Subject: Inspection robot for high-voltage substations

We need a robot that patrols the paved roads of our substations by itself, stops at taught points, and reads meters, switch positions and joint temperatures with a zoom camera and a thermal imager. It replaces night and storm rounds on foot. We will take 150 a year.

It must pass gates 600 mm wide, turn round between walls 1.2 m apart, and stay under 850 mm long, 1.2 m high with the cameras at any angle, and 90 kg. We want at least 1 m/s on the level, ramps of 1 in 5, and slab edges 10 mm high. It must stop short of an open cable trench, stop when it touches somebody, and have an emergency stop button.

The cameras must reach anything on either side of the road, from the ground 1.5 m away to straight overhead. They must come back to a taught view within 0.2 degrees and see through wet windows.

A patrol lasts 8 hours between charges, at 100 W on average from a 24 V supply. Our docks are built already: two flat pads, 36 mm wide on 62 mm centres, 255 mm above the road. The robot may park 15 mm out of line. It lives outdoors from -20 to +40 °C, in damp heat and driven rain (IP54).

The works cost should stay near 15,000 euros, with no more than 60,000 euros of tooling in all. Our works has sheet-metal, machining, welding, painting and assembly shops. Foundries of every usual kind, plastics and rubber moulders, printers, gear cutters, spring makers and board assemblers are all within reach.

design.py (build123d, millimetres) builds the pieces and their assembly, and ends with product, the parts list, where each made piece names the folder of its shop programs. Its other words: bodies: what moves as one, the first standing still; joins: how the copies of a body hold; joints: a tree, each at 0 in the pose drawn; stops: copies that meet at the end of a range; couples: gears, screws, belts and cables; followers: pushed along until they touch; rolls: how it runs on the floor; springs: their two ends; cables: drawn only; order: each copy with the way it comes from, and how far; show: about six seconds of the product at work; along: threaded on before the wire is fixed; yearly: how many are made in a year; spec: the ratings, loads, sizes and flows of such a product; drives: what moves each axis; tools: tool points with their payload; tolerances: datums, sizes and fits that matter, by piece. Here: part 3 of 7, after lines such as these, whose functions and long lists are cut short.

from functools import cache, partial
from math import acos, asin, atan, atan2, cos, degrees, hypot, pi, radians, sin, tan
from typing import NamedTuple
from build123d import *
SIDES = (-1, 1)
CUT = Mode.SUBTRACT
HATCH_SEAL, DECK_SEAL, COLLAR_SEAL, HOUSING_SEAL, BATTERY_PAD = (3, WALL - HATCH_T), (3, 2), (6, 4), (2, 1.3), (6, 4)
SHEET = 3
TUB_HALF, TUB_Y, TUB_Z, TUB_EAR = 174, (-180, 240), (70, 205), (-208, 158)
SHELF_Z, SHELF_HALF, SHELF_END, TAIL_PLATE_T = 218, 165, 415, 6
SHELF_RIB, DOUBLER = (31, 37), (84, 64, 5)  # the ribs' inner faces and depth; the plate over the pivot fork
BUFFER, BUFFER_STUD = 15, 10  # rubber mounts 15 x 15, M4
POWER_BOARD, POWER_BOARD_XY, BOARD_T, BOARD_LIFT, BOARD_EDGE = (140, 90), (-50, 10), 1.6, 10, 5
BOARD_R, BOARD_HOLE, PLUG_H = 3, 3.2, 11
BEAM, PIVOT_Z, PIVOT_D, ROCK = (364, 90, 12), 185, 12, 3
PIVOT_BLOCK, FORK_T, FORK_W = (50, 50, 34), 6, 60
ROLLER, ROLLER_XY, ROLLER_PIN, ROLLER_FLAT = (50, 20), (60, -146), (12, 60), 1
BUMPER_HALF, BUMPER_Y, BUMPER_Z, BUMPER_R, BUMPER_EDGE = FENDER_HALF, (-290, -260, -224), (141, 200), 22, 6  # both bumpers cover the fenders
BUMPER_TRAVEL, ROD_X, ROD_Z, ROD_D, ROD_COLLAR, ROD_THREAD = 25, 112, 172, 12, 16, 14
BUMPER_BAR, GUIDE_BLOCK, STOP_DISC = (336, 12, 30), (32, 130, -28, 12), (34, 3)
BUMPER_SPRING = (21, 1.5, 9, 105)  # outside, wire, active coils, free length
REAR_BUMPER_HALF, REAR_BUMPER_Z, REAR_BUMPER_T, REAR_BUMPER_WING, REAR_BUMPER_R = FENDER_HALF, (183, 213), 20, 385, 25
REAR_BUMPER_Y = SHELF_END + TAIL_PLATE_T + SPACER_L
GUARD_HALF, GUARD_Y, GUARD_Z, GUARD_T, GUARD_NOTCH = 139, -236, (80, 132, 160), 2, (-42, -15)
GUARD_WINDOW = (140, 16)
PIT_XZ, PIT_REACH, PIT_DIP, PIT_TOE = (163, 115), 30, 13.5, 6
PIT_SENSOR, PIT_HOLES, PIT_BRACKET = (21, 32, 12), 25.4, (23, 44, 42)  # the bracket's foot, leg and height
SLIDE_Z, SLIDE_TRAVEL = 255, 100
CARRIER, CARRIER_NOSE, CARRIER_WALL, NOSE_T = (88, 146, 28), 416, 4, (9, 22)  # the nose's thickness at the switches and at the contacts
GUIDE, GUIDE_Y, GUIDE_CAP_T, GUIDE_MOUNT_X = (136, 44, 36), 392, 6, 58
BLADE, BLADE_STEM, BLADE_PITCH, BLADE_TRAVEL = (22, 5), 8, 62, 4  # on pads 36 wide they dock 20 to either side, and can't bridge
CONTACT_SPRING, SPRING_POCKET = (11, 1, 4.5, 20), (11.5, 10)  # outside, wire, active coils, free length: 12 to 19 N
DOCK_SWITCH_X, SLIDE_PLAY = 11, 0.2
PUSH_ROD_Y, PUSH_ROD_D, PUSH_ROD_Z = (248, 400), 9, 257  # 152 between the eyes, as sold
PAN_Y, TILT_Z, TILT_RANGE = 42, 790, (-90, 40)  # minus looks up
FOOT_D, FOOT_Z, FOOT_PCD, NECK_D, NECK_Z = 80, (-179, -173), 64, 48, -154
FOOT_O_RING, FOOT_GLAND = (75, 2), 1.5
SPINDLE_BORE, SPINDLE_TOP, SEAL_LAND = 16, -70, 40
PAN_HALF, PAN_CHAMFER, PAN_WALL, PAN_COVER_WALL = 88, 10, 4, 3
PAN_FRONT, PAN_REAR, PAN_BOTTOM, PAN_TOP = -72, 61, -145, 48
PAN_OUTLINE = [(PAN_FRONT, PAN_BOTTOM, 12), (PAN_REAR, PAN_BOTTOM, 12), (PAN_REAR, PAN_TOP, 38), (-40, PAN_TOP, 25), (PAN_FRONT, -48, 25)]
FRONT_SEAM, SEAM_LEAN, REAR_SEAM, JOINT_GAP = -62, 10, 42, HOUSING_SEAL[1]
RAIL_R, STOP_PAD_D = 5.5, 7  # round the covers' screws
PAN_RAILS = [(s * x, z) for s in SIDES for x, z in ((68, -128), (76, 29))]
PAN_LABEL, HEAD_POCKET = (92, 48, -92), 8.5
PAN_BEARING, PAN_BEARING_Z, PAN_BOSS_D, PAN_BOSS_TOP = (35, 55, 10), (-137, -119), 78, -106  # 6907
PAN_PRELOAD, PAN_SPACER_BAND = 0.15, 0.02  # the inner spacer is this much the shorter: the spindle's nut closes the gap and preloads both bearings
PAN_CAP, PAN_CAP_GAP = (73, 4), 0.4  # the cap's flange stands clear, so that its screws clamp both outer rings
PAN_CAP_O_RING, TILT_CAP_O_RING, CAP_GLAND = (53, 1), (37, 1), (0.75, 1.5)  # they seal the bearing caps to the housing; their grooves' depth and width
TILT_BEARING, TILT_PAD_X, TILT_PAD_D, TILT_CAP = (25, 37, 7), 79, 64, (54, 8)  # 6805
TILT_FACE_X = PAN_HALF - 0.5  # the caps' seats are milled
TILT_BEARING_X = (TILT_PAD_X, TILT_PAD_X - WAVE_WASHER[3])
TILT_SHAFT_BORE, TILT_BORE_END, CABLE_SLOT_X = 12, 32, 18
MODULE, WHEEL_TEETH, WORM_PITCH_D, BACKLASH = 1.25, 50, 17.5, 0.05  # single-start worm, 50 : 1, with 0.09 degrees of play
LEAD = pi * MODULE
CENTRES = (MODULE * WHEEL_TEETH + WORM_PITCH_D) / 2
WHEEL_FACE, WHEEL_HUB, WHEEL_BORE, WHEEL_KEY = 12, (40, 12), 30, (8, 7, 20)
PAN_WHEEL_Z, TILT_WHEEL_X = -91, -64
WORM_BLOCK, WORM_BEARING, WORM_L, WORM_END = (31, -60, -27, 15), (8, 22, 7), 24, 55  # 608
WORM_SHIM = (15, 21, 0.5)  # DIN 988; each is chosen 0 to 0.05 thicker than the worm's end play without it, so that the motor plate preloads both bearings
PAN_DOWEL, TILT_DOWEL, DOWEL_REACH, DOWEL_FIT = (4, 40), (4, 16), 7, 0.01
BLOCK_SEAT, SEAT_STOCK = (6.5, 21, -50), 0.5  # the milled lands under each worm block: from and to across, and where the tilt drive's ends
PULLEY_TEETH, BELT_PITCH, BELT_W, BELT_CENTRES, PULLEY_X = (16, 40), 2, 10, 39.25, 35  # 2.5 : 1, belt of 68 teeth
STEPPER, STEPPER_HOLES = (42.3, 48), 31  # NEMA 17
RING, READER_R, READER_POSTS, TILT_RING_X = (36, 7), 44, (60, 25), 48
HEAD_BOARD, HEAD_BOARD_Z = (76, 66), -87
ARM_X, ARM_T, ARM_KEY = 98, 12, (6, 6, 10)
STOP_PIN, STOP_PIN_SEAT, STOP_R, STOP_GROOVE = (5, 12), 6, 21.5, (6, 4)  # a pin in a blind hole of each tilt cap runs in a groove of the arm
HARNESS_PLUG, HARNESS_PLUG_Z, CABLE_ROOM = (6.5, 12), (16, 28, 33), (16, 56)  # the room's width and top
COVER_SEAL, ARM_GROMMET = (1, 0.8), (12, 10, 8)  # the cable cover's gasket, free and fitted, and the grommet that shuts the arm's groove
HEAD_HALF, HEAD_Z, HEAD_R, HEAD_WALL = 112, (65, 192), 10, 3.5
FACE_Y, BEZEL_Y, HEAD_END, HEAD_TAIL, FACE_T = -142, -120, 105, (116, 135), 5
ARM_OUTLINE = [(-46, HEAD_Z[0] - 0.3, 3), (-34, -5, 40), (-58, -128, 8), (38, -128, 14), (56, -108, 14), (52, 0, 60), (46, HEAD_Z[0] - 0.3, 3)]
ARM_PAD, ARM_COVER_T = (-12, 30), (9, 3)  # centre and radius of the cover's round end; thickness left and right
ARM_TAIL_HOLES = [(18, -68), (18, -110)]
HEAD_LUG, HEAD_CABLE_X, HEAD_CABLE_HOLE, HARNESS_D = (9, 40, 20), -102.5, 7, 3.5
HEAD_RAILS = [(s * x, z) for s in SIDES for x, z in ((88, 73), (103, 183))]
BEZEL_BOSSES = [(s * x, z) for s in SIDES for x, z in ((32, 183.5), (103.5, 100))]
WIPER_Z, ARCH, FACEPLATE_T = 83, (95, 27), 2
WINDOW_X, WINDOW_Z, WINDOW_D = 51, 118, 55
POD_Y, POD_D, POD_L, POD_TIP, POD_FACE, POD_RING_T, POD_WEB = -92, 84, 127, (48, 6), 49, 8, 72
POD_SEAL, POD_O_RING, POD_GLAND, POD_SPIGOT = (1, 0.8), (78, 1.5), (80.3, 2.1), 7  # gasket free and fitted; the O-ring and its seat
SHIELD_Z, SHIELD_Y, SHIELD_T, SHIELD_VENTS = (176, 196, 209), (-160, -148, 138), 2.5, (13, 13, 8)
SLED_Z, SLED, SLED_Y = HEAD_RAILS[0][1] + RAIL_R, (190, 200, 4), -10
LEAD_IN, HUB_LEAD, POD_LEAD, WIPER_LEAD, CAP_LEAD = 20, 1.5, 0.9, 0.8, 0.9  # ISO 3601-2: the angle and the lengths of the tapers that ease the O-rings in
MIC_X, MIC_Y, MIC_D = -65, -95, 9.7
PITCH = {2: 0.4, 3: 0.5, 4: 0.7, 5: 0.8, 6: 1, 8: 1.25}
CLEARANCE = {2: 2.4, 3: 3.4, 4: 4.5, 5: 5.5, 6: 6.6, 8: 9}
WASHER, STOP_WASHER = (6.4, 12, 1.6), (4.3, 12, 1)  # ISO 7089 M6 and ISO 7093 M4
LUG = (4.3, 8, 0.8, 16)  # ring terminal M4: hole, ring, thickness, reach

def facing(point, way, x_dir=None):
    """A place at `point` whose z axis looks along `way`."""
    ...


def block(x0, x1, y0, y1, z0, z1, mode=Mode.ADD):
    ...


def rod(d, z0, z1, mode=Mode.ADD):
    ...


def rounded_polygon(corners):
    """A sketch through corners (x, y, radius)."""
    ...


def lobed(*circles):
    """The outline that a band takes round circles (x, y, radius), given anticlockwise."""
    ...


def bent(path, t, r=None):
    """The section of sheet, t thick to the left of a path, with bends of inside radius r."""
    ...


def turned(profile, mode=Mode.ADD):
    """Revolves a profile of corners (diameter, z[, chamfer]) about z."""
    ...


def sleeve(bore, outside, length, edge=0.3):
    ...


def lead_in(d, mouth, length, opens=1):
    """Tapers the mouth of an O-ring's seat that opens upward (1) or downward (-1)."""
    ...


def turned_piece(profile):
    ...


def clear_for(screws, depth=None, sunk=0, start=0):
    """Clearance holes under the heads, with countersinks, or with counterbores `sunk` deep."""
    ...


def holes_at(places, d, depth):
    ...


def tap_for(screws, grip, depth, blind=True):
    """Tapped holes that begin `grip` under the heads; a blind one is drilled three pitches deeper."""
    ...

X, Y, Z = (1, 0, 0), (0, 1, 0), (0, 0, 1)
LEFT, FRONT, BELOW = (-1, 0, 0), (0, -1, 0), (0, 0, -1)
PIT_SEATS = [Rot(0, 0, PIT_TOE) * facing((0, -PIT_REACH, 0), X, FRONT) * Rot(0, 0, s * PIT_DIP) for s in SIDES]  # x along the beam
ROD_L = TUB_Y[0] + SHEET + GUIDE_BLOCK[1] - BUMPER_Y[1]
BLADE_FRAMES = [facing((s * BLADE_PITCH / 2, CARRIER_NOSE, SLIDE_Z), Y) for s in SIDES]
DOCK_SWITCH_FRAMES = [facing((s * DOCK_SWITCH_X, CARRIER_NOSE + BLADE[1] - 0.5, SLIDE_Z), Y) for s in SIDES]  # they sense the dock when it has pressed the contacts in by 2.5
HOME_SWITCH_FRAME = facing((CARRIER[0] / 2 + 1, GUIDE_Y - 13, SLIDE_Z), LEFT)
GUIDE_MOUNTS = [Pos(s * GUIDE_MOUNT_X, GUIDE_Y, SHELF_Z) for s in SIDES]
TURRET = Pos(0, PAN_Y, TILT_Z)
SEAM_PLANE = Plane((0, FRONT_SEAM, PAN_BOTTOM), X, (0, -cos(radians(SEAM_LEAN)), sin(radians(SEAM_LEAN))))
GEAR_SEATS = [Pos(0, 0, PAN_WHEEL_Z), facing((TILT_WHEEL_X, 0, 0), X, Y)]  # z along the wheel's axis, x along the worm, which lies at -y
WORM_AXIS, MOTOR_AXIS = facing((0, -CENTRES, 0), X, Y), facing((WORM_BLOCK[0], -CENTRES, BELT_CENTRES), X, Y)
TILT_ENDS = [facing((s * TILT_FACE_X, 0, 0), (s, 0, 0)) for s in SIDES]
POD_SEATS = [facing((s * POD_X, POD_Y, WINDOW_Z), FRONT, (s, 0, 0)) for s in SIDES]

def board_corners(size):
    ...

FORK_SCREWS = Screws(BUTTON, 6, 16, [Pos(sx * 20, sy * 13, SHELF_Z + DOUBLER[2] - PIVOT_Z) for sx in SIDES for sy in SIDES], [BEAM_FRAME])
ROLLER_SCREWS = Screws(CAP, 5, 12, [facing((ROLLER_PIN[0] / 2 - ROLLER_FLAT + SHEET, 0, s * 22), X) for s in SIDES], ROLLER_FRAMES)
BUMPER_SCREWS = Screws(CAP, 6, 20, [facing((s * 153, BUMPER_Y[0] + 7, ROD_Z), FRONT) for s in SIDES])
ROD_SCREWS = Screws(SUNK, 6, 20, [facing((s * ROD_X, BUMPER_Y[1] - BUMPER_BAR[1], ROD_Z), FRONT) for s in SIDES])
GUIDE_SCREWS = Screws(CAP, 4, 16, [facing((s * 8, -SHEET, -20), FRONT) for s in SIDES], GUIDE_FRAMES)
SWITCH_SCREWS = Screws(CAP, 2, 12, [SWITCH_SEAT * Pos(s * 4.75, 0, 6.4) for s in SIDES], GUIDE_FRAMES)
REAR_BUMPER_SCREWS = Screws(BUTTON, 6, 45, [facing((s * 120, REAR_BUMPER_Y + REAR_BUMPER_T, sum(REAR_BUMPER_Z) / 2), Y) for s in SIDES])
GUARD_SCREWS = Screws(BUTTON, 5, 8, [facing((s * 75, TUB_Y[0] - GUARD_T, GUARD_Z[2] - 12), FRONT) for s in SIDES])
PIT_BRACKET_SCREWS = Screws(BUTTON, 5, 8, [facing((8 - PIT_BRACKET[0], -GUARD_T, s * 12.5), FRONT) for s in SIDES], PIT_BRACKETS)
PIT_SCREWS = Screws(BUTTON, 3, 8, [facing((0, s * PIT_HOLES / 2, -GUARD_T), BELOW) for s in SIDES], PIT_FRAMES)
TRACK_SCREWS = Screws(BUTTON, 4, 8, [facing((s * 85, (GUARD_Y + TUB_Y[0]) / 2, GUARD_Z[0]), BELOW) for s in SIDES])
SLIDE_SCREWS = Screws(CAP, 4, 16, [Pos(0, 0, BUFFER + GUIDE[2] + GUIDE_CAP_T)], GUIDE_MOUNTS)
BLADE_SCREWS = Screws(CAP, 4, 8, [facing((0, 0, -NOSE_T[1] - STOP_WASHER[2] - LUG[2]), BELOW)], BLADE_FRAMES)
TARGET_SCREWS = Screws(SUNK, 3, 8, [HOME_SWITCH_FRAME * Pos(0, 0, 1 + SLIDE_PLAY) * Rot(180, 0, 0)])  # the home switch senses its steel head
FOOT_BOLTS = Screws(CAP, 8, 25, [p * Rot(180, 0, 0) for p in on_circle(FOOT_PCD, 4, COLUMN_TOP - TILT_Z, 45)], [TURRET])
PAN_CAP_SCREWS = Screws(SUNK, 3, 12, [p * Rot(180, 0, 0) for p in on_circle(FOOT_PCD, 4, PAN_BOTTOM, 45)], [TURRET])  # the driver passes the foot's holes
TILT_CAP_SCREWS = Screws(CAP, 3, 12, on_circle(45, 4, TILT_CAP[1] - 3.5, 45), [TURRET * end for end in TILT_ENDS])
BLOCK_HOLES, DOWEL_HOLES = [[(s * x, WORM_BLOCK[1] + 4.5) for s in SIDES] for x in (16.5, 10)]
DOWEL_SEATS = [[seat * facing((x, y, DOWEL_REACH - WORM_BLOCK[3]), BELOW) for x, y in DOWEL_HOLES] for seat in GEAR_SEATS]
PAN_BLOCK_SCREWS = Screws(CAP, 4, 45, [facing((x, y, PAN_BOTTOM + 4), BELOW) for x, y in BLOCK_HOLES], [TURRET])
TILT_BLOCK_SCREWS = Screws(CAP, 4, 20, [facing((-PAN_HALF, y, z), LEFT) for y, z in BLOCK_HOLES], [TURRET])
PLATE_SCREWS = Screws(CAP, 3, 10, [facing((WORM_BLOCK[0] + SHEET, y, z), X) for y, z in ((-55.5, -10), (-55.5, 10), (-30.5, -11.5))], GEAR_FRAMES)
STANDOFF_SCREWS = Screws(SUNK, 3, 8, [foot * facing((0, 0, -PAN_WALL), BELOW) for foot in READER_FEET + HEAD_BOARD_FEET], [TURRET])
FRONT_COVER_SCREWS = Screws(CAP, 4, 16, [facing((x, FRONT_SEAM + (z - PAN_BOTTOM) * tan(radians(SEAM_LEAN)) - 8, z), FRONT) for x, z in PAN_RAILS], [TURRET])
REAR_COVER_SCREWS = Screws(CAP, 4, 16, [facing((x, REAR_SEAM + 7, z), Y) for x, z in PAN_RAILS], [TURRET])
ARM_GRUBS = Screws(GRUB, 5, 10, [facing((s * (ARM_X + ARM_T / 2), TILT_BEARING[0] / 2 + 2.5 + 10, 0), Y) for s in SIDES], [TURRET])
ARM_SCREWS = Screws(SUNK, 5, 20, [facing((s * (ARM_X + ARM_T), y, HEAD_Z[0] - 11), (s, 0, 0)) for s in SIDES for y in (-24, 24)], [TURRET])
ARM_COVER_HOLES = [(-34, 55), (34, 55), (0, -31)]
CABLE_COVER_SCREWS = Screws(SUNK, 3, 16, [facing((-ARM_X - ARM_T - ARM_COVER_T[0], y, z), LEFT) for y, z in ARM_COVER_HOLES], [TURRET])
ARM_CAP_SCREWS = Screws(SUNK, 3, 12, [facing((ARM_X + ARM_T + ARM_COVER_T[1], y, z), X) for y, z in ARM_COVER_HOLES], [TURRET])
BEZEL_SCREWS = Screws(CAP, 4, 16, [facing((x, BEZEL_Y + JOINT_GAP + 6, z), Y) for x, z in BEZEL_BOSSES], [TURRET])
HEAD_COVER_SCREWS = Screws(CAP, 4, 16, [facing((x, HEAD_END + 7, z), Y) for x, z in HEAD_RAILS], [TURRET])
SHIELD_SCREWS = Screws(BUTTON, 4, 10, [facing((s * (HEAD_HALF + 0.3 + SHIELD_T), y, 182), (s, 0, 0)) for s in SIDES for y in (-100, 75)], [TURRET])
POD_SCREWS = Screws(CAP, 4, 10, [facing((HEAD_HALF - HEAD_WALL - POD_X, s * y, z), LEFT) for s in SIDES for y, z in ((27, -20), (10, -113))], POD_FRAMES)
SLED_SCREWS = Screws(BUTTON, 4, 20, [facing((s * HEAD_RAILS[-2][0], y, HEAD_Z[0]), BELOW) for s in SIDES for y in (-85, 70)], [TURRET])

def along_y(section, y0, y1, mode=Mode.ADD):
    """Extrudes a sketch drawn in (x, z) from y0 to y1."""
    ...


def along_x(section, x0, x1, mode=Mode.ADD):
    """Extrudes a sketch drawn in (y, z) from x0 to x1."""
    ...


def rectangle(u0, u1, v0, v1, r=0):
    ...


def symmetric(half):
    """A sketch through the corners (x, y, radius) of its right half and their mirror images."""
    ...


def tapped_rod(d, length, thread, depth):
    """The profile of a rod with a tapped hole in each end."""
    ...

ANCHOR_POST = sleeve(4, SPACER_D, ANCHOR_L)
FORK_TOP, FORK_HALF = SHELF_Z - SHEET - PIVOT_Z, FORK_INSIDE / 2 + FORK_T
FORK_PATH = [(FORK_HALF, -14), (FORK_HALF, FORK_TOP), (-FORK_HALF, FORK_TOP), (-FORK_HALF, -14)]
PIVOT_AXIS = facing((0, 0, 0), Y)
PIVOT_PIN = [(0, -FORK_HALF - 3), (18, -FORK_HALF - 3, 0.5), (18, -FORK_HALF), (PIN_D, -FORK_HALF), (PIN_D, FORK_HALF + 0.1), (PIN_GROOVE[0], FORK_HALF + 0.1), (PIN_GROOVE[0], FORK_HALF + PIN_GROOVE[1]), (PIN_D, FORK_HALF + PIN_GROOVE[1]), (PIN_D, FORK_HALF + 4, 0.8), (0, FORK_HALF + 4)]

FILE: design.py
def make_pivot_fork():
    with BuildPart() as fork:
        along_x(bent(FORK_PATH, FORK_T), -FORK_W / 2, FORK_W / 2)
        along_y(symmetric([(FORK_W / 2, -14, 14), (FORK_W / 2, FORK_TOP, 0)]), -FORK_HALF, FORK_HALF, Mode.INTERSECT)
        with Locations(PIVOT_AXIS):
            rod(PIVOT_D, -FORK_HALF, FORK_HALF, CUT)
        tap_for(FORK_SCREWS, DOUBLER[2] + SHEET, FORK_T, blind=False)
    return fork.part


def make_pivot_pin():
    return turned_piece(PIVOT_PIN)


# ---------------------------------------------------------------- nose rollers
# They clear a ramp of 15 degrees, and take a forward pitch at 17 degrees, before the sensor guard can touch.
ROLLER_PIN_PROFILE = [(0, -ROLLER_PIN[1] / 2), (ROLLER_PIN[0], -ROLLER_PIN[1] / 2, 0.8), (ROLLER_PIN[0], ROLLER_PIN[1] / 2, 0.8), (0, ROLLER_PIN[1] / 2)]
ROLLER_FLATS = [sorted((s * (ROLLER[1] + 0.6) / 2, s * (ROLLER_PIN[1] / 2 + 6))) for s in SIDES]


def make_roller_pin():
    """Its flats bear on the underside of the tub."""
    radius = ROLLER_PIN[0] / 2
    with BuildPart() as pin:
        turned(ROLLER_PIN_PROFILE)
        for span in ROLLER_FLATS:
            block(radius - ROLLER_FLAT, 2 * radius, -radius, radius, *span, CUT)
        tap_for(ROLLER_SCREWS, SHEET, ROLLER_PIN[0], blind=False)
    return pin.part


def make_nose_roller():
    (d, width), bore = ROLLER, ROLLER_PIN[0] + 0.2
    return turned_piece([(bore, -width / 2, 0.5), (d, -width / 2, 2), (d, width / 2, 2), (bore, width / 2, 0.5)])


# ---------------------------------------------------------------- bumpers and sensor guard
ROD_STEP = TUB_Y[0] - BUMPER_Y[1] - BUMPER_TRAVEL
BUMPER_ROD = [*tapped_rod(ROD_COLLAR, ROD_L, 6, ROD_THREAD)[:6], (ROD_COLLAR, ROD_STEP, 0.3), (ROD_D, ROD_STEP), *tapped_rod(ROD_D, ROD_L, 6, ROD_THREAD)[6:]]
GUARD_PATH = [(GUARD_Y, GUARD_Z[1]), (GUARD_Y, GUARD_Z[0]), (TUB_Y[0], GUARD_Z[0]), (TUB_Y[0], GUARD_Z[2])]


def bumper_outline():
    front, back, wing = BUMPER_Y
    inside = BUMPER_HALF - 26
    return symmetric([(BUMPER_HALF, front, BUMPER_R), (BUMPER_HALF, wing, 8), (inside, wing, 8), (inside, back, 8)])


def make_bumper_cover():
    length, thick, high = BUMPER_BAR
    with BuildPart() as cover:
        extrude(Plane.XY.offset(BUMPER_Z[0]) * bumper_outline(), amount=BUMPER_Z[1] - BUMPER_Z[0])
        fillet([e for f in cover.faces().filter_by(Axis.Z) for e in f.edges()], BUMPER_EDGE)
        along_y(rectangle(-length / 2 - 0.2, length / 2 + 0.2, ROD_Z - high / 2 - 0.2, ROD_Z + high / 2 + 0.2, 6), BUMPER_Y[1] - thick, BUMPER_Y[1], CUT)
        clear_for(BUMPER_SCREWS)
        with Locations(*BUMPER_SCREWS.seats):
            rod(WASHER[1] + 1, -WASHER[2], 8, CUT)
    return cover.part


def make_bumper_bar():
    length, thick, high = BUMPER_BAR
    with BuildPart() as bar:
        along_y(rectangle(-length / 2, length / 2, ROD_Z - high / 2, ROD_Z + high / 2, 7), BUMPER_Y[1] - thick, BUMPER_Y[1])
        clear_for(ROD_SCREWS)
        tap_for(BUMPER_SCREWS, BUMPER_Y[1] - thick - BUMPER_SCREWS.seats[0].position.Y, thick, blind=False)
    return bar.part


def make_bumper_rod():
    """Its shoulder ends the bumper's travel, which covers a stop from the creep speed"""
    return turned_piece(BUMPER_ROD)


def make_bumper_spring():
    outside, wire, _, _ = BUMPER_SPRING
    with BuildPart() as spring:
        rod(outside, 0, TUB_Y[0] - BUMPER_Y[1])
        rod(outside - 2 * wire, 0, TUB_Y[0] - BUMPER_Y[1], CUT)
    return spring.part


def make_bumper_guide():
    width, length, bottom, top = GUIDE_BLOCK
    with BuildPart() as guide:
        extrude(Plane.XY.offset(bottom) * rectangle(-width / 2, width / 2, 0, length, 2), amount=top - bottom)
        with Locations(PIVOT_AXIS):
            rod(ROD_D + 0.2, 0, length, CUT)
        tap_for(GUIDE_SCREWS, SHEET, 15)
        tap_for(SWITCH_SCREWS, 6.4, top, blind=False)
    return guide.part


def make_stop_disc():
    """Holds the bumper's switch pressed until the bumper is pushed"""
    with BuildPart() as disc:
        rod(STOP_DISC[0], 0, STOP_DISC[1])
        rod(CLEARANCE[6], 0, STOP_DISC[1], CUT)
    return disc.part


def make_rear_bumper():
    half, rear = REAR_BUMPER_HALF, REAR_BUMPER_Y + REAR_BUMPER_T
    with BuildPart() as bumper:
        section = bent([(half, REAR_BUMPER_WING), (half, rear), (-half, rear), (-half, REAR_BUMPER_WING)], REAR_BUMPER_T, REAR_BUMPER_R)
        extrude(Plane.XY.offset(REAR_BUMPER_Z[0]) * section, amount=REAR_BUMPER_Z[1] - REAR_BUMPER_Z[0])
        clear_for(REAR_BUMPER_SCREWS)
    return bumper.part

def make_sensor_guard():
    with BuildPart() as guard:
        along_x(bent(GUARD_PATH, GUARD_T), -GUARD_HALF, GUARD_HALF)
        notch = [(GUARD_NOTCH[0], 0, 0), (GUARD_NOTCH[1], 0, 0), (GUARD_NOTCH[1], GUARD_Z[0] + 16, 3), (GUARD_NOTCH[0], GUARD_Z[0] + 16, 11)]
        along_y(rounded_polygon(notch), GUARD_Y, GUARD_Y + 12, CUT)
        for s in SIDES:  # room for the bumper guides' screws
            along_y(rectangle(s * (ROD_X - 20), s * TUB_HALF, GUARD_Z[2] - 20, ROD_Z + 10, 4), TUB_Y[0] - GUARD_T, TUB_Y[0], CUT)
        clear_for(GUARD_SCREWS)
        clear_for(TRACK_SCREWS)
        with BuildSketch(Plane.XY.offset(GUARD_Z[0])):  # the ground sensor looks out here
            with Locations((0, TRACK_SCREWS.seats[0].position.Y)):
                SlotOverall(*GUARD_WINDOW)
        extrude(amount=GUARD_T, mode=CUT)
    return guard.part


PIT_PATH = [(PIT_BRACKET[1] * sin(radians(PIT_TOE)), -PIT_BRACKET[1] * cos(radians(PIT_TOE))), (0, 0), (-PIT_BRACKET[0], 0)]


def make_pit_bracket():
    """Turned over, with its other pair of holes, it serves the other side"""
    with BuildPart() as bracket:
        extrude(bent(PIT_PATH, GUARD_T), amount=PIT_BRACKET[2] / 2, both=True)
        clear_for(PIT_BRACKET_SCREWS)
        clear_for(PIT_SCREWS._replace(frames=PIT_SEATS).seen_from(Pos()))
    return bracket.part


# ---------------------------------------------------------------- charging slide
GUIDE_BOTTOM = SHELF_Z + BUFFER


def make_slide_guide():
    width, length, height = GUIDE
    with BuildPart() as guide:
        extrude(Plane.XY.offset(GUIDE_BOTTOM) * rectangle(-width / 2, width / 2, GUIDE_Y - length / 2, GUIDE_Y + length / 2, 3), amount=height)
        block(-CARRIER[0] / 2, CARRIER[0] / 2, GUIDE_Y - length, GUIDE_Y + length, SLIDE_Z - CARRIER[2] / 2, GUIDE_BOTTOM + height, CUT)
        tap_for(SLIDE_SCREWS.seen_from(Pos()), GUIDE_CAP_T, 12)
        with Locations(*GUIDE_MOUNTS):  # the buffers' studs
            rod(4, BUFFER, BUFFER + BUFFER_STUD + 2, CUT)
            rod(4 - PITCH[4], BUFFER, BUFFER + BUFFER_STUD + 4, CUT)
        with Locations(HOME_SWITCH_FRAME):
            rod(8, 1, -width / 2, CUT)
    return guide.part


def make_guide_cap():
    width, length, height = GUIDE
    with BuildPart() as cap:
        extrude(Plane.XY.offset(GUIDE_BOTTOM + height) * rectangle(-width / 2, width / 2, GUIDE_Y - length / 2, GUIDE_Y + length / 2, 3), amount=GUIDE_CAP_T)
        clear_for(SLIDE_SCREWS.seen_from(Pos()))
    return cap.part


def make_contact_carrier():
    half, bottom, top = CARRIER[0] / 2 - SLIDE_PLAY, SLIDE_Z - CARRIER[2] / 2 + SLIDE_PLAY, SLIDE_Z + CARRIER[2] / 2 - SLIDE_PLAY
    inside, floor, eye = CARRIER[0] / 2 - CARRIER_WALL, bottom + CARRIER_WALL, PUSH_ROD_Z - PUSH_ROD_D / 2
    with BuildPart() as carrier:
        extrude(Plane.XY.offset(bottom) * rectangle(-half, half, CARRIER_NOSE - CARRIER[1], CARRIER_NOSE, 2), amount=top - bottom)
        bay, (thin, thick) = BLADE_PITCH / 2 - 11, NOSE_T
        trough = [(inside, CARRIER_NOSE - CARRIER[1] - 10, 0), (inside, CARRIER_NOSE - thick, 3.1), (bay, CARRIER_NOSE - thick, 2), (bay, CARRIER_NOSE - thin, 3.5)]
        extrude(Plane.XY.offset(floor) * symmetric(trough), amount=CARRIER[2], mode=CUT)
        with Locations((0, PUSH_ROD_Y[1], 0)):
            block(-5, 5, 0, CARRIER_NOSE - PUSH_ROD_Y[1] - 1, floor, eye)
            rod(10, floor, eye)
            fillet(carrier.edges().filter_by(Axis.Z).filter_by(lambda edge: abs(edge.center().X) == 5 and edge.center().Y == CARRIER_NOSE - thin), 3.5)
            rod(4, bottom, eye, CUT)
        holes_at(BLADE_FRAMES, BLADE_STEM + 0.1, thick)
        holes_at(BLADE_FRAMES, *SPRING_POCKET)
        holes_at(DOCK_SWITCH_FRAMES, 8, 30)
        clear_for(TARGET_SCREWS, CARRIER_WALL)
    return carrier.part


CONTACT_BLADE = [*((c[0], c[1] - NOSE_T[1], *c[2:]) for c in tapped_rod(BLADE_STEM, 0, 4, BLADE_SCREWS.length)[:6]), (BLADE_STEM, BLADE_TRAVEL), (BLADE[0], BLADE_TRAVEL), (BLADE[0], BLADE_TRAVEL + BLADE[1], 2), (0, BLADE_TRAVEL + BLADE[1])]


def make_contact_blade():
    """A sprung copper plunger; its lead's lug is clamped to the end of its stem, metal on metal."""
    return turned_piece(CONTACT_BLADE)


def make_contact_spring():
    outside, wire, _, _ = CONTACT_SPRING
    return turned_piece(sleeve(outside - 2 * wire, outside, SPRING_POCKET[1] + BLADE_TRAVEL, 0))


def make_ring_terminal():
    hole, ring, thick, reach = LUG
    with BuildPart() as lug:
        extrude(lobed((0, 0, ring / 2), (reach / 2, 0, 2.5)), amount=thick)
        with Locations((reach / 2, 0)):
            rod(4.5, 0, reach / 2)
        rod(hole, 0, thick, CUT)
    return lug.part


def make_anchor_post():
    return turned_piece(ANCHOR_POST)

# ---------------------------------------------------------------- pan housing and its covers
@cache
def pan_body(inset):
    """Housing and both covers as one solid, or the room inside them."""
    with BuildPart(mode=Mode.PRIVATE) as body:
        with BuildSketch(Plane.YZ):
            add(rounded_polygon(PAN_OUTLINE))
            if inset:
                offset(amount=-inset)
        extrude(amount=PAN_HALF - inset, both=True)
        chamfer([e for f in body.faces().filter_by(Axis.X) for e in f.edges()], PAN_CHAMFER - 0.6 * inset)
    return body.part


def pan_opening():
    """The passage through the housing, between the four rails that take the covers' screws."""
    wall, floor, roof = PAN_HALF - PAN_WALL, PAN_BOTTOM + PAN_WALL, PAN_TOP - 9
    (low_x, low_z), (top_x, top_z) = PAN_RAILS[2:]
    r = RAIL_R
    return symmetric([(low_x - r, floor, 2), (low_x - r, low_z + r, r), (wall, low_z + r, 2), (wall, top_z - r, 2), (top_x - r, top_z - r, r), (top_x - r, roof, 2)])


REAR_PLANE = Plane((0, REAR_SEAM, 0), X, Y)
PAN_BORE_MOUTH, PAN_BORE_TOP = PAN_BOTTOM + PAN_CAP[1] + PAN_CAP_GAP, PAN_BEARING_Z[1] + PAN_BEARING[2]
TILT_SEAT_D, WORM_SEAT_D = TILT_BEARING[1] - 0.02, WORM_BEARING[1] - 0.02  # N7
TILT_SEATS = (TILT_SEAT_D, TILT_BEARING[1] + 0.02)  # the right outer ring slides


@cache
def pan_housing_casting():
    wall, top = PAN_HALF - PAN_WALL, PAN_BOSS_TOP + SEAT_STOCK
    with BuildPart() as housing:
        add(pan_body(0))
        split(bisect_by=SEAM_PLANE, keep=Keep.BOTTOM)
        split(bisect_by=REAR_PLANE, keep=Keep.BOTTOM)
        along_y(pan_opening(), PAN_FRONT, PAN_REAR, CUT)
        turned([(0, PAN_BOTTOM), (PAN_BOSS_D, PAN_BOTTOM), (PAN_BOSS_D, PAN_BOTTOM + 15), (PAN_BOSS_D - 12, PAN_BOTTOM + 24), (PAN_BOSS_D - 12, top), (0, top)])
        inner, outer, end = BLOCK_SEAT
        for side in SIDES:  # ribs that carry the pan drive
            block(side * inner, side * outer, WORM_BLOCK[1], 0, PAN_BOTTOM + 1, top)
        block(-inner, inner, WORM_BLOCK[1], 7 - PAN_BOSS_D / 2, PAN_BEARING_Z[0], top, CUT)
        for side, x in zip(SIDES, TILT_BEARING_X):  # pads round the tilt bearings
            with Locations(facing((0, 0, 0), (side, 0, 0))):
                rod(TILT_PAD_D, x, wall)
        block(-wall, -TILT_PAD_X, 2 - outer, outer - 2, end, 0)
        block(-wall, SEAT_STOCK - TILT_PAD_X, -outer, outer, WORM_BLOCK[1] - 2, end)
        rod(PAN_BEARING[1] - 5, PAN_BOTTOM, top, CUT)
        with Locations(facing((0, 0, 0), X)):
            rod(TILT_BEARING[1] - 3, -PAN_HALF, PAN_HALF, CUT)
    return housing.part


def make_pan_housing():
    with BuildPart() as housing:
        add(pan_housing_casting())
        rod(PAN_CAP[0], PAN_BOTTOM, PAN_BORE_MOUTH, CUT)
        rod(PAN_BEARING[1], PAN_BOTTOM, PAN_BORE_TOP, CUT)
        lead_in(PAN_BEARING[1], PAN_BORE_MOUTH, CAP_LEAD, opens=-1)
        with Locations(facing((0, 0, 0), X)):
            for side, d in zip(SIDES, TILT_SEATS):
                rod(d, 0, side * PAN_HALF, CUT)
        # milled lands and two dowels each fix the worms' centres
        for seat, end in zip(GEAR_SEATS, (WORM_BLOCK[2] + 1, BLOCK_SEAT[2])):
            with Locations(seat):
                block(-BLOCK_SEAT[1], BLOCK_SEAT[1], WORM_BLOCK[1] - 2, end, -WORM_BLOCK[3], 1 - WORM_BLOCK[3], CUT)
        with Locations(*DOWEL_SEATS[0], *DOWEL_SEATS[1]):
            rod(PAN_DOWEL[0] - DOWEL_FIT, 0, DOWEL_REACH + PAN_BOSS_TOP - PAN_BOTTOM, CUT)
        with Locations(*TILT_ENDS):
            rod(TILT_CAP[0] + 1, 0, 1, CUT)
        tap_for(PAN_CAP_SCREWS, PAN_CAP[1], 10)
        tap_for(TILT_CAP_SCREWS.seen_from(TURRET), TILT_CAP[1] - 3.5, TILT_FACE_X - TILT_BEARING_X[1], blind=False)
        clear_for(PAN_BLOCK_SCREWS, PAN_BOSS_TOP - PAN_BOTTOM - 4, sunk=4)
        clear_for(TILT_BLOCK_SCREWS, PAN_HALF - TILT_PAD_X)
        clear_for(STANDOFF_SCREWS, PAN_WALL)
        tap_for(FRONT_COVER_SCREWS, 7, 12)
        tap_for(REAR_COVER_SCREWS, 7, 11)
    return housing.part


def stop_pads(screws, seam):
    """Pads round the screws reach through the gasket to the housing, and set its squeeze"""
    with BuildPart(mode=Mode.PRIVATE) as pads:
        with Locations(*screws.seats):
            rod(STOP_PAD_D, -2, -12)
        split(bisect_by=seam)
    return pads.part


def pan_cover(seam, screws):
    with BuildPart() as cover:
        add(pan_body(0))
        add(pan_body(PAN_COVER_WALL), mode=CUT)
        with BuildPart():  # corner bosses
            along_y(rectangle(-PAN_HALF, PAN_HALF, PAN_BOTTOM, PAN_TOP), PAN_FRONT, PAN_REAR)
            (low_x, low_z), (top_x, top_z) = PAN_RAILS[2:]
            room = [(low_x - 7, PAN_BOTTOM, 0), (low_x - 7, low_z + 7, 7), (PAN_HALF, low_z + 7, 0), (PAN_HALF, top_z - 7, 0), (top_x - 7, top_z - 7, 7), (top_x - 7, PAN_TOP, 0)]
            along_y(symmetric(room), PAN_FRONT, PAN_REAR, CUT)
            add(pan_body(0), mode=Mode.INTERSECT)
        split(bisect_by=seam.offset(JOINT_GAP))
        add(stop_pads(screws, seam))
        with Locations(*screws.seats):
            rod(HEAD_POCKET, 0, 20, CUT)
    return cover.part


def pan_front_casting():
    width, height, z = PAN_LABEL
    with BuildPart() as cover:
        add(pan_cover(SEAM_PLANE, FRONT_COVER_SCREWS))
        along_y(rectangle(-width / 2, width / 2, z - height / 2, z + height / 2, 3), PAN_FRONT, PAN_FRONT + 0.6, CUT)
    return cover.part


def pan_rear_casting():
    return pan_cover(REAR_PLANE, REAR_COVER_SCREWS)


def drilled(casting, screws):
    with BuildPart() as cover:
        add(casting)
        clear_for(screws)
    return cover.part


def make_pan_front_cover():
    return drilled(pan_front_casting(), FRONT_COVER_SCREWS)


def make_pan_rear_cover():
    return drilled(pan_rear_casting(), REAR_COVER_SCREWS)


def gasket(body, opening, plane, screws=None):
    """Closed-cell foam, cut to the joint face that lies in `plane`"""
    with BuildPart(mode=Mode.PRIVATE) as ring:
        add(body)
        along_y(opening, FACE_Y, HEAD_TAIL[1], CUT)
        if screws:
            holes_at(screws.seats, STOP_PAD_D, 20)
        face = section(section_by=plane, mode=Mode.PRIVATE)
    with BuildPart() as sheet:
        extrude(plane.to_local_coords(face), amount=HOUSING_SEAL[0], dir=Z)
    return sheet.part


def make_pan_front_gasket():
    return gasket(pan_body(0), pan_opening(), SEAM_PLANE, FRONT_COVER_SCREWS)


def make_pan_rear_gasket():
    return gasket(pan_body(0), pan_opening(), REAR_PLANE, REAR_COVER_SCREWS)


# ---------------------------------------------------------------- pan spindle and tilt shaft
HUB_END = -WHEEL_FACE / 2 - WHEEL_HUB[1]
NUT_Z, RING_Z = PAN_WHEEL_Z + WHEEL_FACE / 2, SPINDLE_TOP - RING[1]
SPINDLE_STEP = PAN_BORE_TOP - 0.6  # the wheel's hub bears on the upper inner ring only
SHAFT_D = TILT_BEARING[0]
SLIP_RING = (SPINDLE_BORE - 0.1, 28, 24, 3)  # body, its length, flange, its thickness
SPINDLE = [
    (SPINDLE_BORE, FOOT_Z[0], 0.5), (FOOT_O_RING[0], FOOT_Z[0], 0.3), (FOOT_O_RING[0], FOOT_Z[0] + FOOT_GLAND), (FOOT_D - 0.06, FOOT_Z[0] + FOOT_GLAND, 0.3),
    (FOOT_D - 0.06, FOOT_Z[1], 0.5), (NECK_D, FOOT_Z[1]), (NECK_D, NECK_Z, 0.5), (SEAL_LAND, NECK_Z), (SEAL_LAND, PAN_BEARING_Z[0], 0.5),
    (PAN_BEARING[0], PAN_BEARING_Z[0]), (PAN_BEARING[0], SPINDLE_STEP, 0.5), (WHEEL_BORE - 0.03, SPINDLE_STEP), (WHEEL_BORE - 0.03, RING_Z, 1),
    (SHAFT_D, RING_Z), (SHAFT_D, SPINDLE_TOP, 0.5), (SPINDLE_BORE, SPINDLE_TOP, 0.5),
]  # fmt: skip
PAN_GAP = PAN_BEARING_Z[1] - PAN_BEARING_Z[0] - PAN_BEARING[2]
PAN_SPACERS = (sleeve(PAN_BEARING[0] + 0.1, 40, PAN_GAP - PAN_PRELOAD), sleeve(50, PAN_BEARING[1] - 0.1, PAN_GAP))
PAN_SEAL, TILT_SEAL = (SEAL_LAND, 50, 5), (SHAFT_D, 33, 6)
PAN_SEAL_Z, CAP_SPIGOT = PAN_BOTTOM + 2, TILT_FACE_X - TILT_PAD_X - TILT_BEARING[2]
PAN_SPIGOT_D, PAN_O_RING_Z = PAN_BEARING[1] - 0.05, PAN_BEARING_Z[0] - 1.8
PAN_CAP_GROOVE = (PAN_BEARING[1] - 2 * CAP_GLAND[0], PAN_O_RING_Z - CAP_GLAND[1] / 2, PAN_O_RING_Z + CAP_GLAND[1] / 2)
PAN_CAP_PROFILE = [
    (SEAL_LAND + 1, PAN_BOTTOM, 0.3), (PAN_CAP[0] - 0.2, PAN_BOTTOM, 0.3), (PAN_CAP[0] - 0.2, PAN_BOTTOM + PAN_CAP[1], 0.3), (PAN_SPIGOT_D, PAN_BOTTOM + PAN_CAP[1]),
    (PAN_SPIGOT_D, PAN_CAP_GROOVE[1]), PAN_CAP_GROOVE[:2], PAN_CAP_GROOVE[::2], (PAN_SPIGOT_D, PAN_CAP_GROOVE[2]),
    (PAN_SPIGOT_D, PAN_BEARING_Z[0], 0.4), (PAN_SEAL[1], PAN_BEARING_Z[0], 0.4), (PAN_SEAL[1], PAN_SEAL_Z), (SEAL_LAND + 1, PAN_SEAL_Z),
]  # fmt: skip
TILT_CAP_GROOVE = (TILT_CAP_O_RING[0], TILT_CAP_O_RING[0] + 2 * CAP_GLAND[1])
TILT_CAP_PROFILE = [(TILT_SEAL[1], -CAP_SPIGOT, 0.3), (TILT_SEAT_D - 0.05, -CAP_SPIGOT, 0.3), (TILT_SEAT_D - 0.05, 0), (TILT_CAP[0], 0, 0.3), (*TILT_CAP, 1), (SHAFT_D + 1, TILT_CAP[1], 0.3), (SHAFT_D + 1, TILT_SEAL[2]), (TILT_SEAL[1], TILT_SEAL[2])]
SHAFT_END, COLLAR_X = ARM_X + ARM_T, TILT_WHEEL_X - HUB_END
TILT_SHAFT = [
    (TILT_SHAFT_BORE, -SHAFT_END, 1), (SHAFT_D, -SHAFT_END, 0.8), (SHAFT_D, -TILT_PAD_X), (WHEEL_BORE - 0.03, -TILT_PAD_X, 0.8), (WHEEL_BORE - 0.03, COLLAR_X), (34, COLLAR_X, 0.3), (34, COLLAR_X + 4, 0.3),
    (WHEEL_BORE, COLLAR_X + 4), (WHEEL_BORE, TILT_RING_X, 0.3), (SHAFT_D, TILT_RING_X), (SHAFT_D, SHAFT_END, 0.8),
    (0, SHAFT_END), (0, TILT_BORE_END + 0.3 * TILT_SHAFT_BORE), (TILT_SHAFT_BORE, TILT_BORE_END),
]  # fmt: skip
TILT_SLEEVE = sleeve(SHAFT_D + 0.1, 28.5, TILT_BEARING_X[1] - TILT_RING_X - RING[1])
TILT_AXIS = facing((0, 0, 0), X, Y)  # the tilt shaft is drawn along z; its keys lie toward its x
# A key's place: the middle of the floor of its seat, x along the shaft, z outward. Keys DIN 6885 A.
PAN_KEY_SEAT = facing((4 - WHEEL_BORE / 2, 0, PAN_WHEEL_Z - WHEEL_HUB[1] / 2), LEFT, Z)
TILT_KEY_SEAT = facing((WHEEL_BORE / 2 - 4, 0, TILT_WHEEL_X + WHEEL_HUB[1] / 2), X, Z)
ARM_KEY_SEATS = [facing((SHAFT_D / 2 - 3.5, 0, s * (ARM_X + ARM_T / 2 - 0.5)), X, Z) for s in SIDES]
CABLE_SLOT, CABLE_SLOT_SEAT = (8, 12, 24), facing((3, 0, CABLE_SLOT_X), X, Z)


def key_body(size, seat=Pos(), mode=Mode.ADD):
    width, height, length = size
    with BuildSketch(Plane(seat), mode=Mode.PRIVATE) as outline:
        SlotOverall(length, width)
    return extrude(outline.sketch, amount=height, mode=mode)


def make_spindle():
    """Stands still on the head base; the thread above the wheel is M30 x 1.5."""
    with BuildPart() as spindle:
        turned(SPINDLE)
        clear_for(FOOT_BOLTS)
        key_body(WHEEL_KEY, PAN_KEY_SEAT, CUT)
    return spindle.part


def make_inner_pan_spacer():
    return turned_piece(PAN_SPACERS[0])


def make_outer_pan_spacer():
    return turned_piece(PAN_SPACERS[1])


def make_pan_cap():
    with BuildPart() as cap:
        turned(PAN_CAP_PROFILE)
        clear_for(PAN_CAP_SCREWS, PAN_CAP[1])
    return cap.part


def make_tilt_cap():
    with BuildPart() as cap:
        turned(TILT_CAP_PROFILE)
        turned(sleeve(*TILT_CAP_GROOVE, CAP_GLAND[0], 0), CUT)
        clear_for(TILT_CAP_SCREWS, sunk=4)
        for d, depth in ((STOP_PIN[0] - DOWEL_FIT, STOP_PIN_SEAT), (STOP_PIN[0] - 0.3, STOP_PIN_SEAT + 0.5)):  # reamed, and drilled a little deeper
            holes_at([Pos(-STOP_R, 0, TILT_CAP[1])], d, depth)
    return cap.part


def make_tilt_shaft():
    with BuildPart() as shaft:
        turned(TILT_SHAFT)
        key_body(WHEEL_KEY, TILT_KEY_SEAT, CUT)
        for seat in ARM_KEY_SEATS:
            key_body(ARM_KEY, seat, CUT)
        key_body(CABLE_SLOT, CABLE_SLOT_SEAT, CUT)
    return shaft.part


def make_tilt_sleeve():
    return turned_piece(TILT_SLEEVE)


# ---------------------------------------------------------------- worm drive, the same for pan and tilt
PRESSURE_ANGLE, WHEEL_KEYWAY = 20, WHEEL_BORE / 2 + 3.3
WHEEL_OD, WORM_OD, WORM_ROOT = MODULE * (WHEEL_TEETH + 2.4), WORM_PITCH_D + 2 * MODULE, WORM_PITCH_D - 2.5 * MODULE
WHEEL_BLANK = [(WHEEL_BORE, HUB_END, 0.5), (WHEEL_HUB[0], HUB_END, 0.3), (WHEEL_HUB[0], -WHEEL_FACE / 2), (WHEEL_OD, -WHEEL_FACE / 2), (WHEEL_OD, WHEEL_FACE / 2), (WHEEL_BORE, WHEEL_FACE / 2, 0.5)]
WHEEL_SEATS = [GEAR_SEATS[0], GEAR_SEATS[1] * Rot(0, 180, 0)]
WORM_BEARING_X = (3 - WORM_BLOCK[0], WORM_BLOCK[0] - WORM_SHIM[2] - WORM_BEARING[2])
WORM_SHOULDER = 11
WORM_BLANK = [
    (0, WORM_BEARING_X[0]), (WORM_BEARING[0], WORM_BEARING_X[0], 0.5), (WORM_BEARING[0], WORM_BEARING_X[0] + WORM_BEARING[2]), (WORM_SHOULDER, WORM_BEARING_X[0] + WORM_BEARING[2], 0.3), (WORM_SHOULDER, -WORM_L / 2),
    (WORM_OD, -WORM_L / 2, 1.5), (WORM_OD, WORM_L / 2, 1.5), (WORM_SHOULDER, WORM_L / 2), (WORM_SHOULDER, WORM_BEARING_X[1], 0.3), (WORM_BEARING[0], WORM_BEARING_X[1]), (WORM_BEARING[0], WORM_END, 0.5), (0, WORM_END),
]  # fmt: skip
WORM_GROOVE_TIP = LEAD / 2 - 2.5 * MODULE * tan(radians(PRESSURE_ANGLE))
WORM_FLAT, WORM_WINDOW = (0.5, PULLEY_X, PULLEY_X + 8), (20, -52)


def flank_point(r, z, side):
    """Where the worm's thread, rolling through the mesh, leaves the wheel's flank at radius r and height z."""
    reach = []
    for a in (radians(k / 4) for k in range(-120, 121)):
        toward = CENTRES - r * cos(a)
        thread_half = LEAD / 4 + BACKLASH / 2 - (hypot(toward, z) - WORM_PITCH_D / 2) * tan(radians(PRESSURE_ANGLE))
        fed = r * sin(a) - side * thread_half - LEAD * atan(z / toward) / (2 * pi)
        reach.append(side * (a - fed / (MODULE * WHEEL_TEETH / 2)))
    return Vector(r, 0, z).rotate(Axis.Z, 180 / WHEEL_TEETH + side * degrees(max(reach)))


def tooth_gap(z):
    """The section at height z of the gap next to the tooth that lies on x; its root follows the worm."""
    root, tip = CENTRES - (WORM_OD / 2 + MODULE / 4) * cos(asin(z / (WORM_OD / 2 + MODULE / 4))), WHEEL_OD / 2 + 0.2
    flanks = [[flank_point(root + (tip - root) * k / 4, z, s) for k in range(5)] for s in SIDES]
    with BuildLine(mode=Mode.PRIVATE) as gap:
        Spline(*flanks[0])
        Line(flanks[0][-1], flanks[1][-1])
        Spline(*flanks[1][::-1])
        Line(flanks[1][0], flanks[0][0])
    return Wire(gap.edges())


@cache
def make_worm_wheel():
    """Throated: its teeth wrap the worm and bear along a line, at 145 MPa under the head's weight and 230 at peak."""
    gap = Solid.make_loft([tooth_gap(k * (WHEEL_FACE + 0.3) / 6) for k in range(-3, 4)])
    with BuildPart() as wheel:
        turned(WHEEL_BLANK)
        Torus(CENTRES, WORM_PITCH_D / 2 - MODULE, mode=CUT)
        with PolarLocations(0, WHEEL_TEETH):
            add(gap, mode=CUT)
        block(0, -WHEEL_KEYWAY, -WHEEL_KEY[0] / 2, WHEEL_KEY[0] / 2, HUB_END, WHEEL_FACE, CUT)
        with Locations(facing((0, 0, -WHEEL_FACE), X)):
            rod(5, 0, WHEEL_HUB[0], CUT)
    return wheel.part


def make_worm():
    """Right-handed and single-start; its lead angle of 4 degrees holds the head without a brake."""
    # The flanks are turned, hardened and polished instead of being ground
    # The mesh is packed with an adhesive synthetic gear grease
    rise = WORM_OD / 2 + 0.2 - WORM_ROOT / 2
    mouth = WORM_GROOVE_TIP / 2 + rise * tan(radians(PRESSURE_ANGLE))
    section = Plane.XZ * rounded_polygon([(WORM_ROOT / 2, -WORM_GROOVE_TIP / 2, 0), (WORM_ROOT / 2 + rise, -mouth, 0), (WORM_ROOT / 2 + rise, mouth, 0), (WORM_ROOT / 2, WORM_GROOVE_TIP / 2, 0)])
    turn = Solid.sweep(section.face(), Edge.make_helix(LEAD, LEAD, WORM_PITCH_D / 2), is_frenet=True)
    depth, start, end = WORM_FLAT
    with BuildPart() as worm:
        turned(WORM_BLANK)
        for k in range(-4, 4):
            add(Pos(0, 0, (k + 0.5) * LEAD) * turn if k < 3 else Pos(0, 0, -4.5 * LEAD) * turn, mode=CUT)
        block(WORM_BEARING[0] / 2 - depth, WORM_OD, -WORM_OD, WORM_OD, start, end, CUT)
    return worm.part


def make_worm_block():
    half, back, front, top = WORM_BLOCK
    window, bar = WORM_WINDOW
    with BuildPart() as carrier:
        extrude(symmetric([(half, back, 0), (half, front, 0), (window, front, 0), (window, bar, 4.5)]), amount=top, both=True)
        with Locations(WORM_AXIS):
            rod(WORM_SEAT_D, WORM_BEARING_X[0], half, CUT)
            rod(WORM_BEARING[1] - 4, -half, 0, CUT)
        with Locations(*BLOCK_HOLES):
            rod(4, -top, top, CUT)
        with Locations(*DOWEL_HOLES):
            rod(PAN_DOWEL[0] + DOWEL_FIT, -top, top, CUT)
        tap_for(PLATE_SCREWS, SHEET, 8)
    return carrier.part


def make_motor_plate():
    """Retains the worm's outer bearing; its slots set the belt's tension. The holes are NEMA 17's."""
    _, back, front, top = WORM_BLOCK
    half = STEPPER[0] / 2
    with BuildPart() as plate:
        outline = [(back, -top, 2), (front, -top, 2), (front, top, 3), (half - CENTRES, top + 4, 2), (half - CENTRES, BELT_CENTRES + half, 3), (-half - CENTRES, BELT_CENTRES + half, 3), (-half - CENTRES, top + 4, 0), (back, top, 0)]
        along_x(rounded_polygon(outline), WORM_BLOCK[0], WORM_BLOCK[0] + SHEET)
        with BuildSketch(Plane(MOTOR_AXIS)):
            SlotOverall(24, 22.4, rotation=90)
            with GridLocations(STEPPER_HOLES, STEPPER_HOLES, 2, 2):
                SlotOverall(5, CLEARANCE[3], rotation=90)
        extrude(amount=SHEET, mode=CUT)
        with Locations(WORM_AXIS):
            rod(WORM_BEARING[1] - 4, 0, WORM_END, CUT)
        clear_for(PLATE_SCREWS)
    return plate.part


def bare_board(size):
    with BuildPart() as board:
        with BuildSketch():
            RectangleRounded(*size, BOARD_R)
            with Locations(*board_corners(size)):
                Circle(BOARD_HOLE / 2, mode=CUT)
        extrude(amount=BOARD_T)
    return board.part


def make_power_board():
    return bare_board(POWER_BOARD)


def make_head_board():
    return bare_board(HEAD_BOARD)


# ---------------------------------------------------------------- tilt arms
ARM_EDGE_R, ARM_POCKET, CABLE_GROOVE, ARM_BORE, ARM_KEYWAY = 2, 8, (9, 10.5), SHAFT_D + 0.02, SHAFT_D / 2 + 2.8


def arm_pocket():
    """Lightens the arm from behind"""
    return rounded_polygon([(-30, -38, 8), (-47, -119, 6), (34, -119, 8), (46, -105, 8), (44, -38, 8)])


def arm(side):
    inner, outer = side * ARM_X, side * (ARM_X + ARM_T)
    on_side = lambda screws: screws._replace(seats=[seat for seat in screws.seats if seat.position.X * side > 0])
    with BuildPart() as plate:
        along_x(rounded_polygon(ARM_OUTLINE), inner, outer)
        fillet(plate.faces().sort_by(Axis.X)[-(side > 0)].edges(), ARM_EDGE_R)
        along_x(arm_pocket(), inner, inner + side * ARM_POCKET, CUT)
        with BuildSketch(Plane.YZ.offset(inner)):  # the groove's ends meet the stop pin
            play = degrees((STOP_GROOVE[0] - STOP_PIN[0]) / 2 / STOP_R)
            with BuildLine(mode=Mode.PRIVATE):
                track = CenterArc((0, 0), STOP_R, 180 - TILT_RANGE[1] + play, TILT_RANGE[1] - TILT_RANGE[0] - 2 * play)
            SlotArc(track, STOP_GROOVE[0])
        extrude(amount=side * STOP_GROOVE[1], dir=X, mode=CUT)
        with Locations(TILT_AXIS):
            rod(ARM_BORE, inner, outer, CUT)
            block(0, ARM_KEYWAY, -ARM_KEY[0] / 2, ARM_KEY[0] / 2, inner, outer, CUT)
        with Locations(*on_side(ARM_GRUBS).seats):
            rod(5, 2, -12, CUT)
            rod(5.5, 2, 40, CUT)
        clear_for(on_side(ARM_SCREWS))
        with Locations(*[facing((0, y, z), X) for y, z in ARM_COVER_HOLES]):
            rod(3, inner, outer, CUT)
        with Locations(*[facing((0, y, z), X) for y, z in ARM_TAIL_HOLES]):
            rod(CLEARANCE[4], inner, outer, CUT)
        if side < 0:  # the head's harness runs up here
            width, depth = CABLE_GROOVE
            along_x(rectangle(-width / 2, width / 2, 30, HEAD_Z[0] + width, 4), outer, outer + depth, CUT)
    return plate.part


def make_left_arm():
    return arm(-1)


def make_right_arm():
    return arm(1)


def arm_cover_outline():
    centre, radius = ARM_PAD
    y, z = ARM_COVER_HOLES[1]
    return lobed((0, centre, radius), (y, z, 9), (-y, z, 9))


def cable_room():
    width, top = CABLE_ROOM
    return lobed((0, 0, width / 2), (0, top - width / 2, width / 2))

def make_cable_cover():
    inner, outer = -SHAFT_END - COVER_SEAL[1], -SHAFT_END - ARM_COVER_T[0]
    with BuildPart() as cover:
        along_x(arm_cover_outline(), inner, outer)
        fillet(cover.faces().sort_by(Axis.X)[0].edges(), 3)
        along_x(cable_room(), inner, outer + 2, CUT)
        clear_for(CABLE_COVER_SCREWS)
    return cover.part


def make_cover_gasket():
    """Seals the plug's room all round: on the arm, on the tilt shaft's end, and on the grommet in the groove"""
    (width, top), bottom = CABLE_ROOM, HARNESS_PLUG_Z[0] - 1
    with BuildPart() as sheet:
        with BuildSketch(Plane.YZ.offset(-SHAFT_END)):
            add(arm_cover_outline())
            Circle(TILT_SHAFT_BORE / 2 + 1, mode=CUT)
            add(symmetric([(width / 2, bottom, 1), (width / 2, top, 7)]), mode=CUT)
        extrude(amount=-COVER_SEAL[0])
        clear_for(CABLE_COVER_SCREWS)
    return sheet.part


def make_arm_grommet():
    """Shuts the top of the groove, flush with the arm, so that rain runs off over the cover"""
    depth, width, height = ARM_GROMMET
    with BuildPart() as grommet:
        with BuildSketch(Plane.XY.offset(ARM_OUTLINE[0][1])):
            with Locations((CABLE_GROOVE[1] / 2 - SHAFT_END, 0)):
                Rectangle(depth, width)
            with Locations((HEAD_CABLE_X, 0)):
                Circle(HARNESS_D / 2, mode=CUT)
        extrude(amount=-height)
    return grommet.part


def make_arm_cap():
    with BuildPart() as cap:
        along_x(arm_cover_outline(), ARM_X + ARM_T, ARM_X + ARM_T + ARM_COVER_T[1])
        clear_for(ARM_CAP_SCREWS)
    return cap.part

# ---------------------------------------------------------------- camera head
HEAD_FRONT = BEZEL_Y + JOINT_GAP
HEAD_FRONT_PLANE, HEAD_REAR_PLANE = Plane((0, HEAD_FRONT, 0), X, FRONT), Plane((0, HEAD_END, 0), X, Y)
POD_WEB_SEAT = facing((-POD_D / 2, 0, 0), LEFT)
POD_CABLE = POD_WEB_SEAT * Pos(0, 68)


def head_section(inset=0):
    return rectangle(inset - HEAD_HALF, HEAD_HALF - inset, HEAD_Z[0] + inset, HEAD_Z[1] - inset, HEAD_R - inset)


def head_opening(rail=RAIL_R):
    """The passage through the housing, between the rails that take the sled, the shield and the rear cover"""
    wall, floor, roof = HEAD_HALF - HEAD_WALL, HEAD_Z[0] + HEAD_WALL, HEAD_Z[1] - HEAD_WALL
    (low_x, low_z), (top_x, top_z) = HEAD_RAILS[2:]
    return symmetric([(low_x - rail, floor, 1), (low_x - rail, low_z + rail, 2), (low_x + rail, low_z + rail, 2), (low_x + rail, floor, 1), (wall, floor, HEAD_R - HEAD_WALL), (wall, top_z - rail, 1), (top_x - rail, top_z - rail, 4), (top_x - rail, roof, 1)])


def bezel_lugs():
    """Lugs inside the front of the housing, and the bezel's bosses that meet them"""
    (top_x, top_z), (side_x, side_z) = BEZEL_BOSSES[2:]
    lugs = []
    for s in SIDES:
        lugs.append(rounded_polygon([(s * top_x - 5, HEAD_Z[1] - 1, 0), (s * top_x - 5, top_z - 5, 4), (s * top_x + 5, top_z - 5, 4), (s * top_x + 5, HEAD_Z[1] - 1, 0)]))
        lugs.append(rounded_polygon([(s * (HEAD_HALF - 1), side_z - 5, 0), (s * (side_x - 5), side_z - 5, 4), (s * (side_x - 5), side_z + 5, 4), (s * (HEAD_HALF - 1), side_z + 5, 0)]))
    return lugs


@cache
def head_housing_casting():
    thick, half, drop = HEAD_LUG
    with BuildPart() as housing:
        along_y(head_section(), HEAD_FRONT, HEAD_END)
        along_y(head_opening(), HEAD_FRONT, HEAD_END, CUT)
        for lug in bezel_lugs():
            along_y(lug, HEAD_FRONT, HEAD_FRONT + 6)
        for s in SIDES:  # lugs for the arms
            lug = symmetric([(half, HEAD_Z[0] - drop, 6), (half, HEAD_Z[0] + 1, 0)])
            along_x(lug, s * (ARM_X - thick), s * ARM_X)
    return housing.part


def make_head_housing():
    with BuildPart() as housing:
        add(head_housing_casting())
        clear_for(BEZEL_SCREWS, 6)
        tap_for(HEAD_COVER_SCREWS, 7, 11)
        tap_for(SHIELD_SCREWS, SHIELD_T + 0.3, 8.5)
        tap_for(ARM_SCREWS, ARM_T, HEAD_LUG[0], blind=False)
        clear_for(SLED_SCREWS, SLED_Z - HEAD_Z[0])
        clear_for(POD_SCREWS.seen_from(TURRET), HEAD_WALL)
        with Locations(*[seat * POD_CABLE for seat in POD_SEATS]):
            rod(HEAD_CABLE_HOLE, 0, POD_SEAL[1] + HEAD_WALL, CUT)
        for x, y, d in ((HEAD_CABLE_X, 0, HEAD_CABLE_HOLE), (MIC_X, MIC_Y, MIC_D + 0.1)):
            with Locations((x, y, HEAD_Z[0])):
                rod(d, 0, 2 * HEAD_WALL, CUT)
    return housing.part


def arch(grow=0):
    """The dark half ring round the wiper's pivot."""
    outer, inner = ARCH
    with BuildSketch(mode=Mode.PRIVATE) as outline:
        Circle(outer + grow)
        Circle(inner - grow, mode=CUT)
        with Locations((0, -grow)):
            Rectangle(3 * outer, 3 * outer, align=(Align.CENTER, Align.MAX), mode=CUT)
        fillet(outline.vertices().group_by(Axis.Y)[0], 2 + grow)
    return outline.sketch


WINDOW_STEP, CHIN = (WINDOW_D + 5, 2), (22, 7, 14)  # chin: half width, drop of its block, drop of its belly
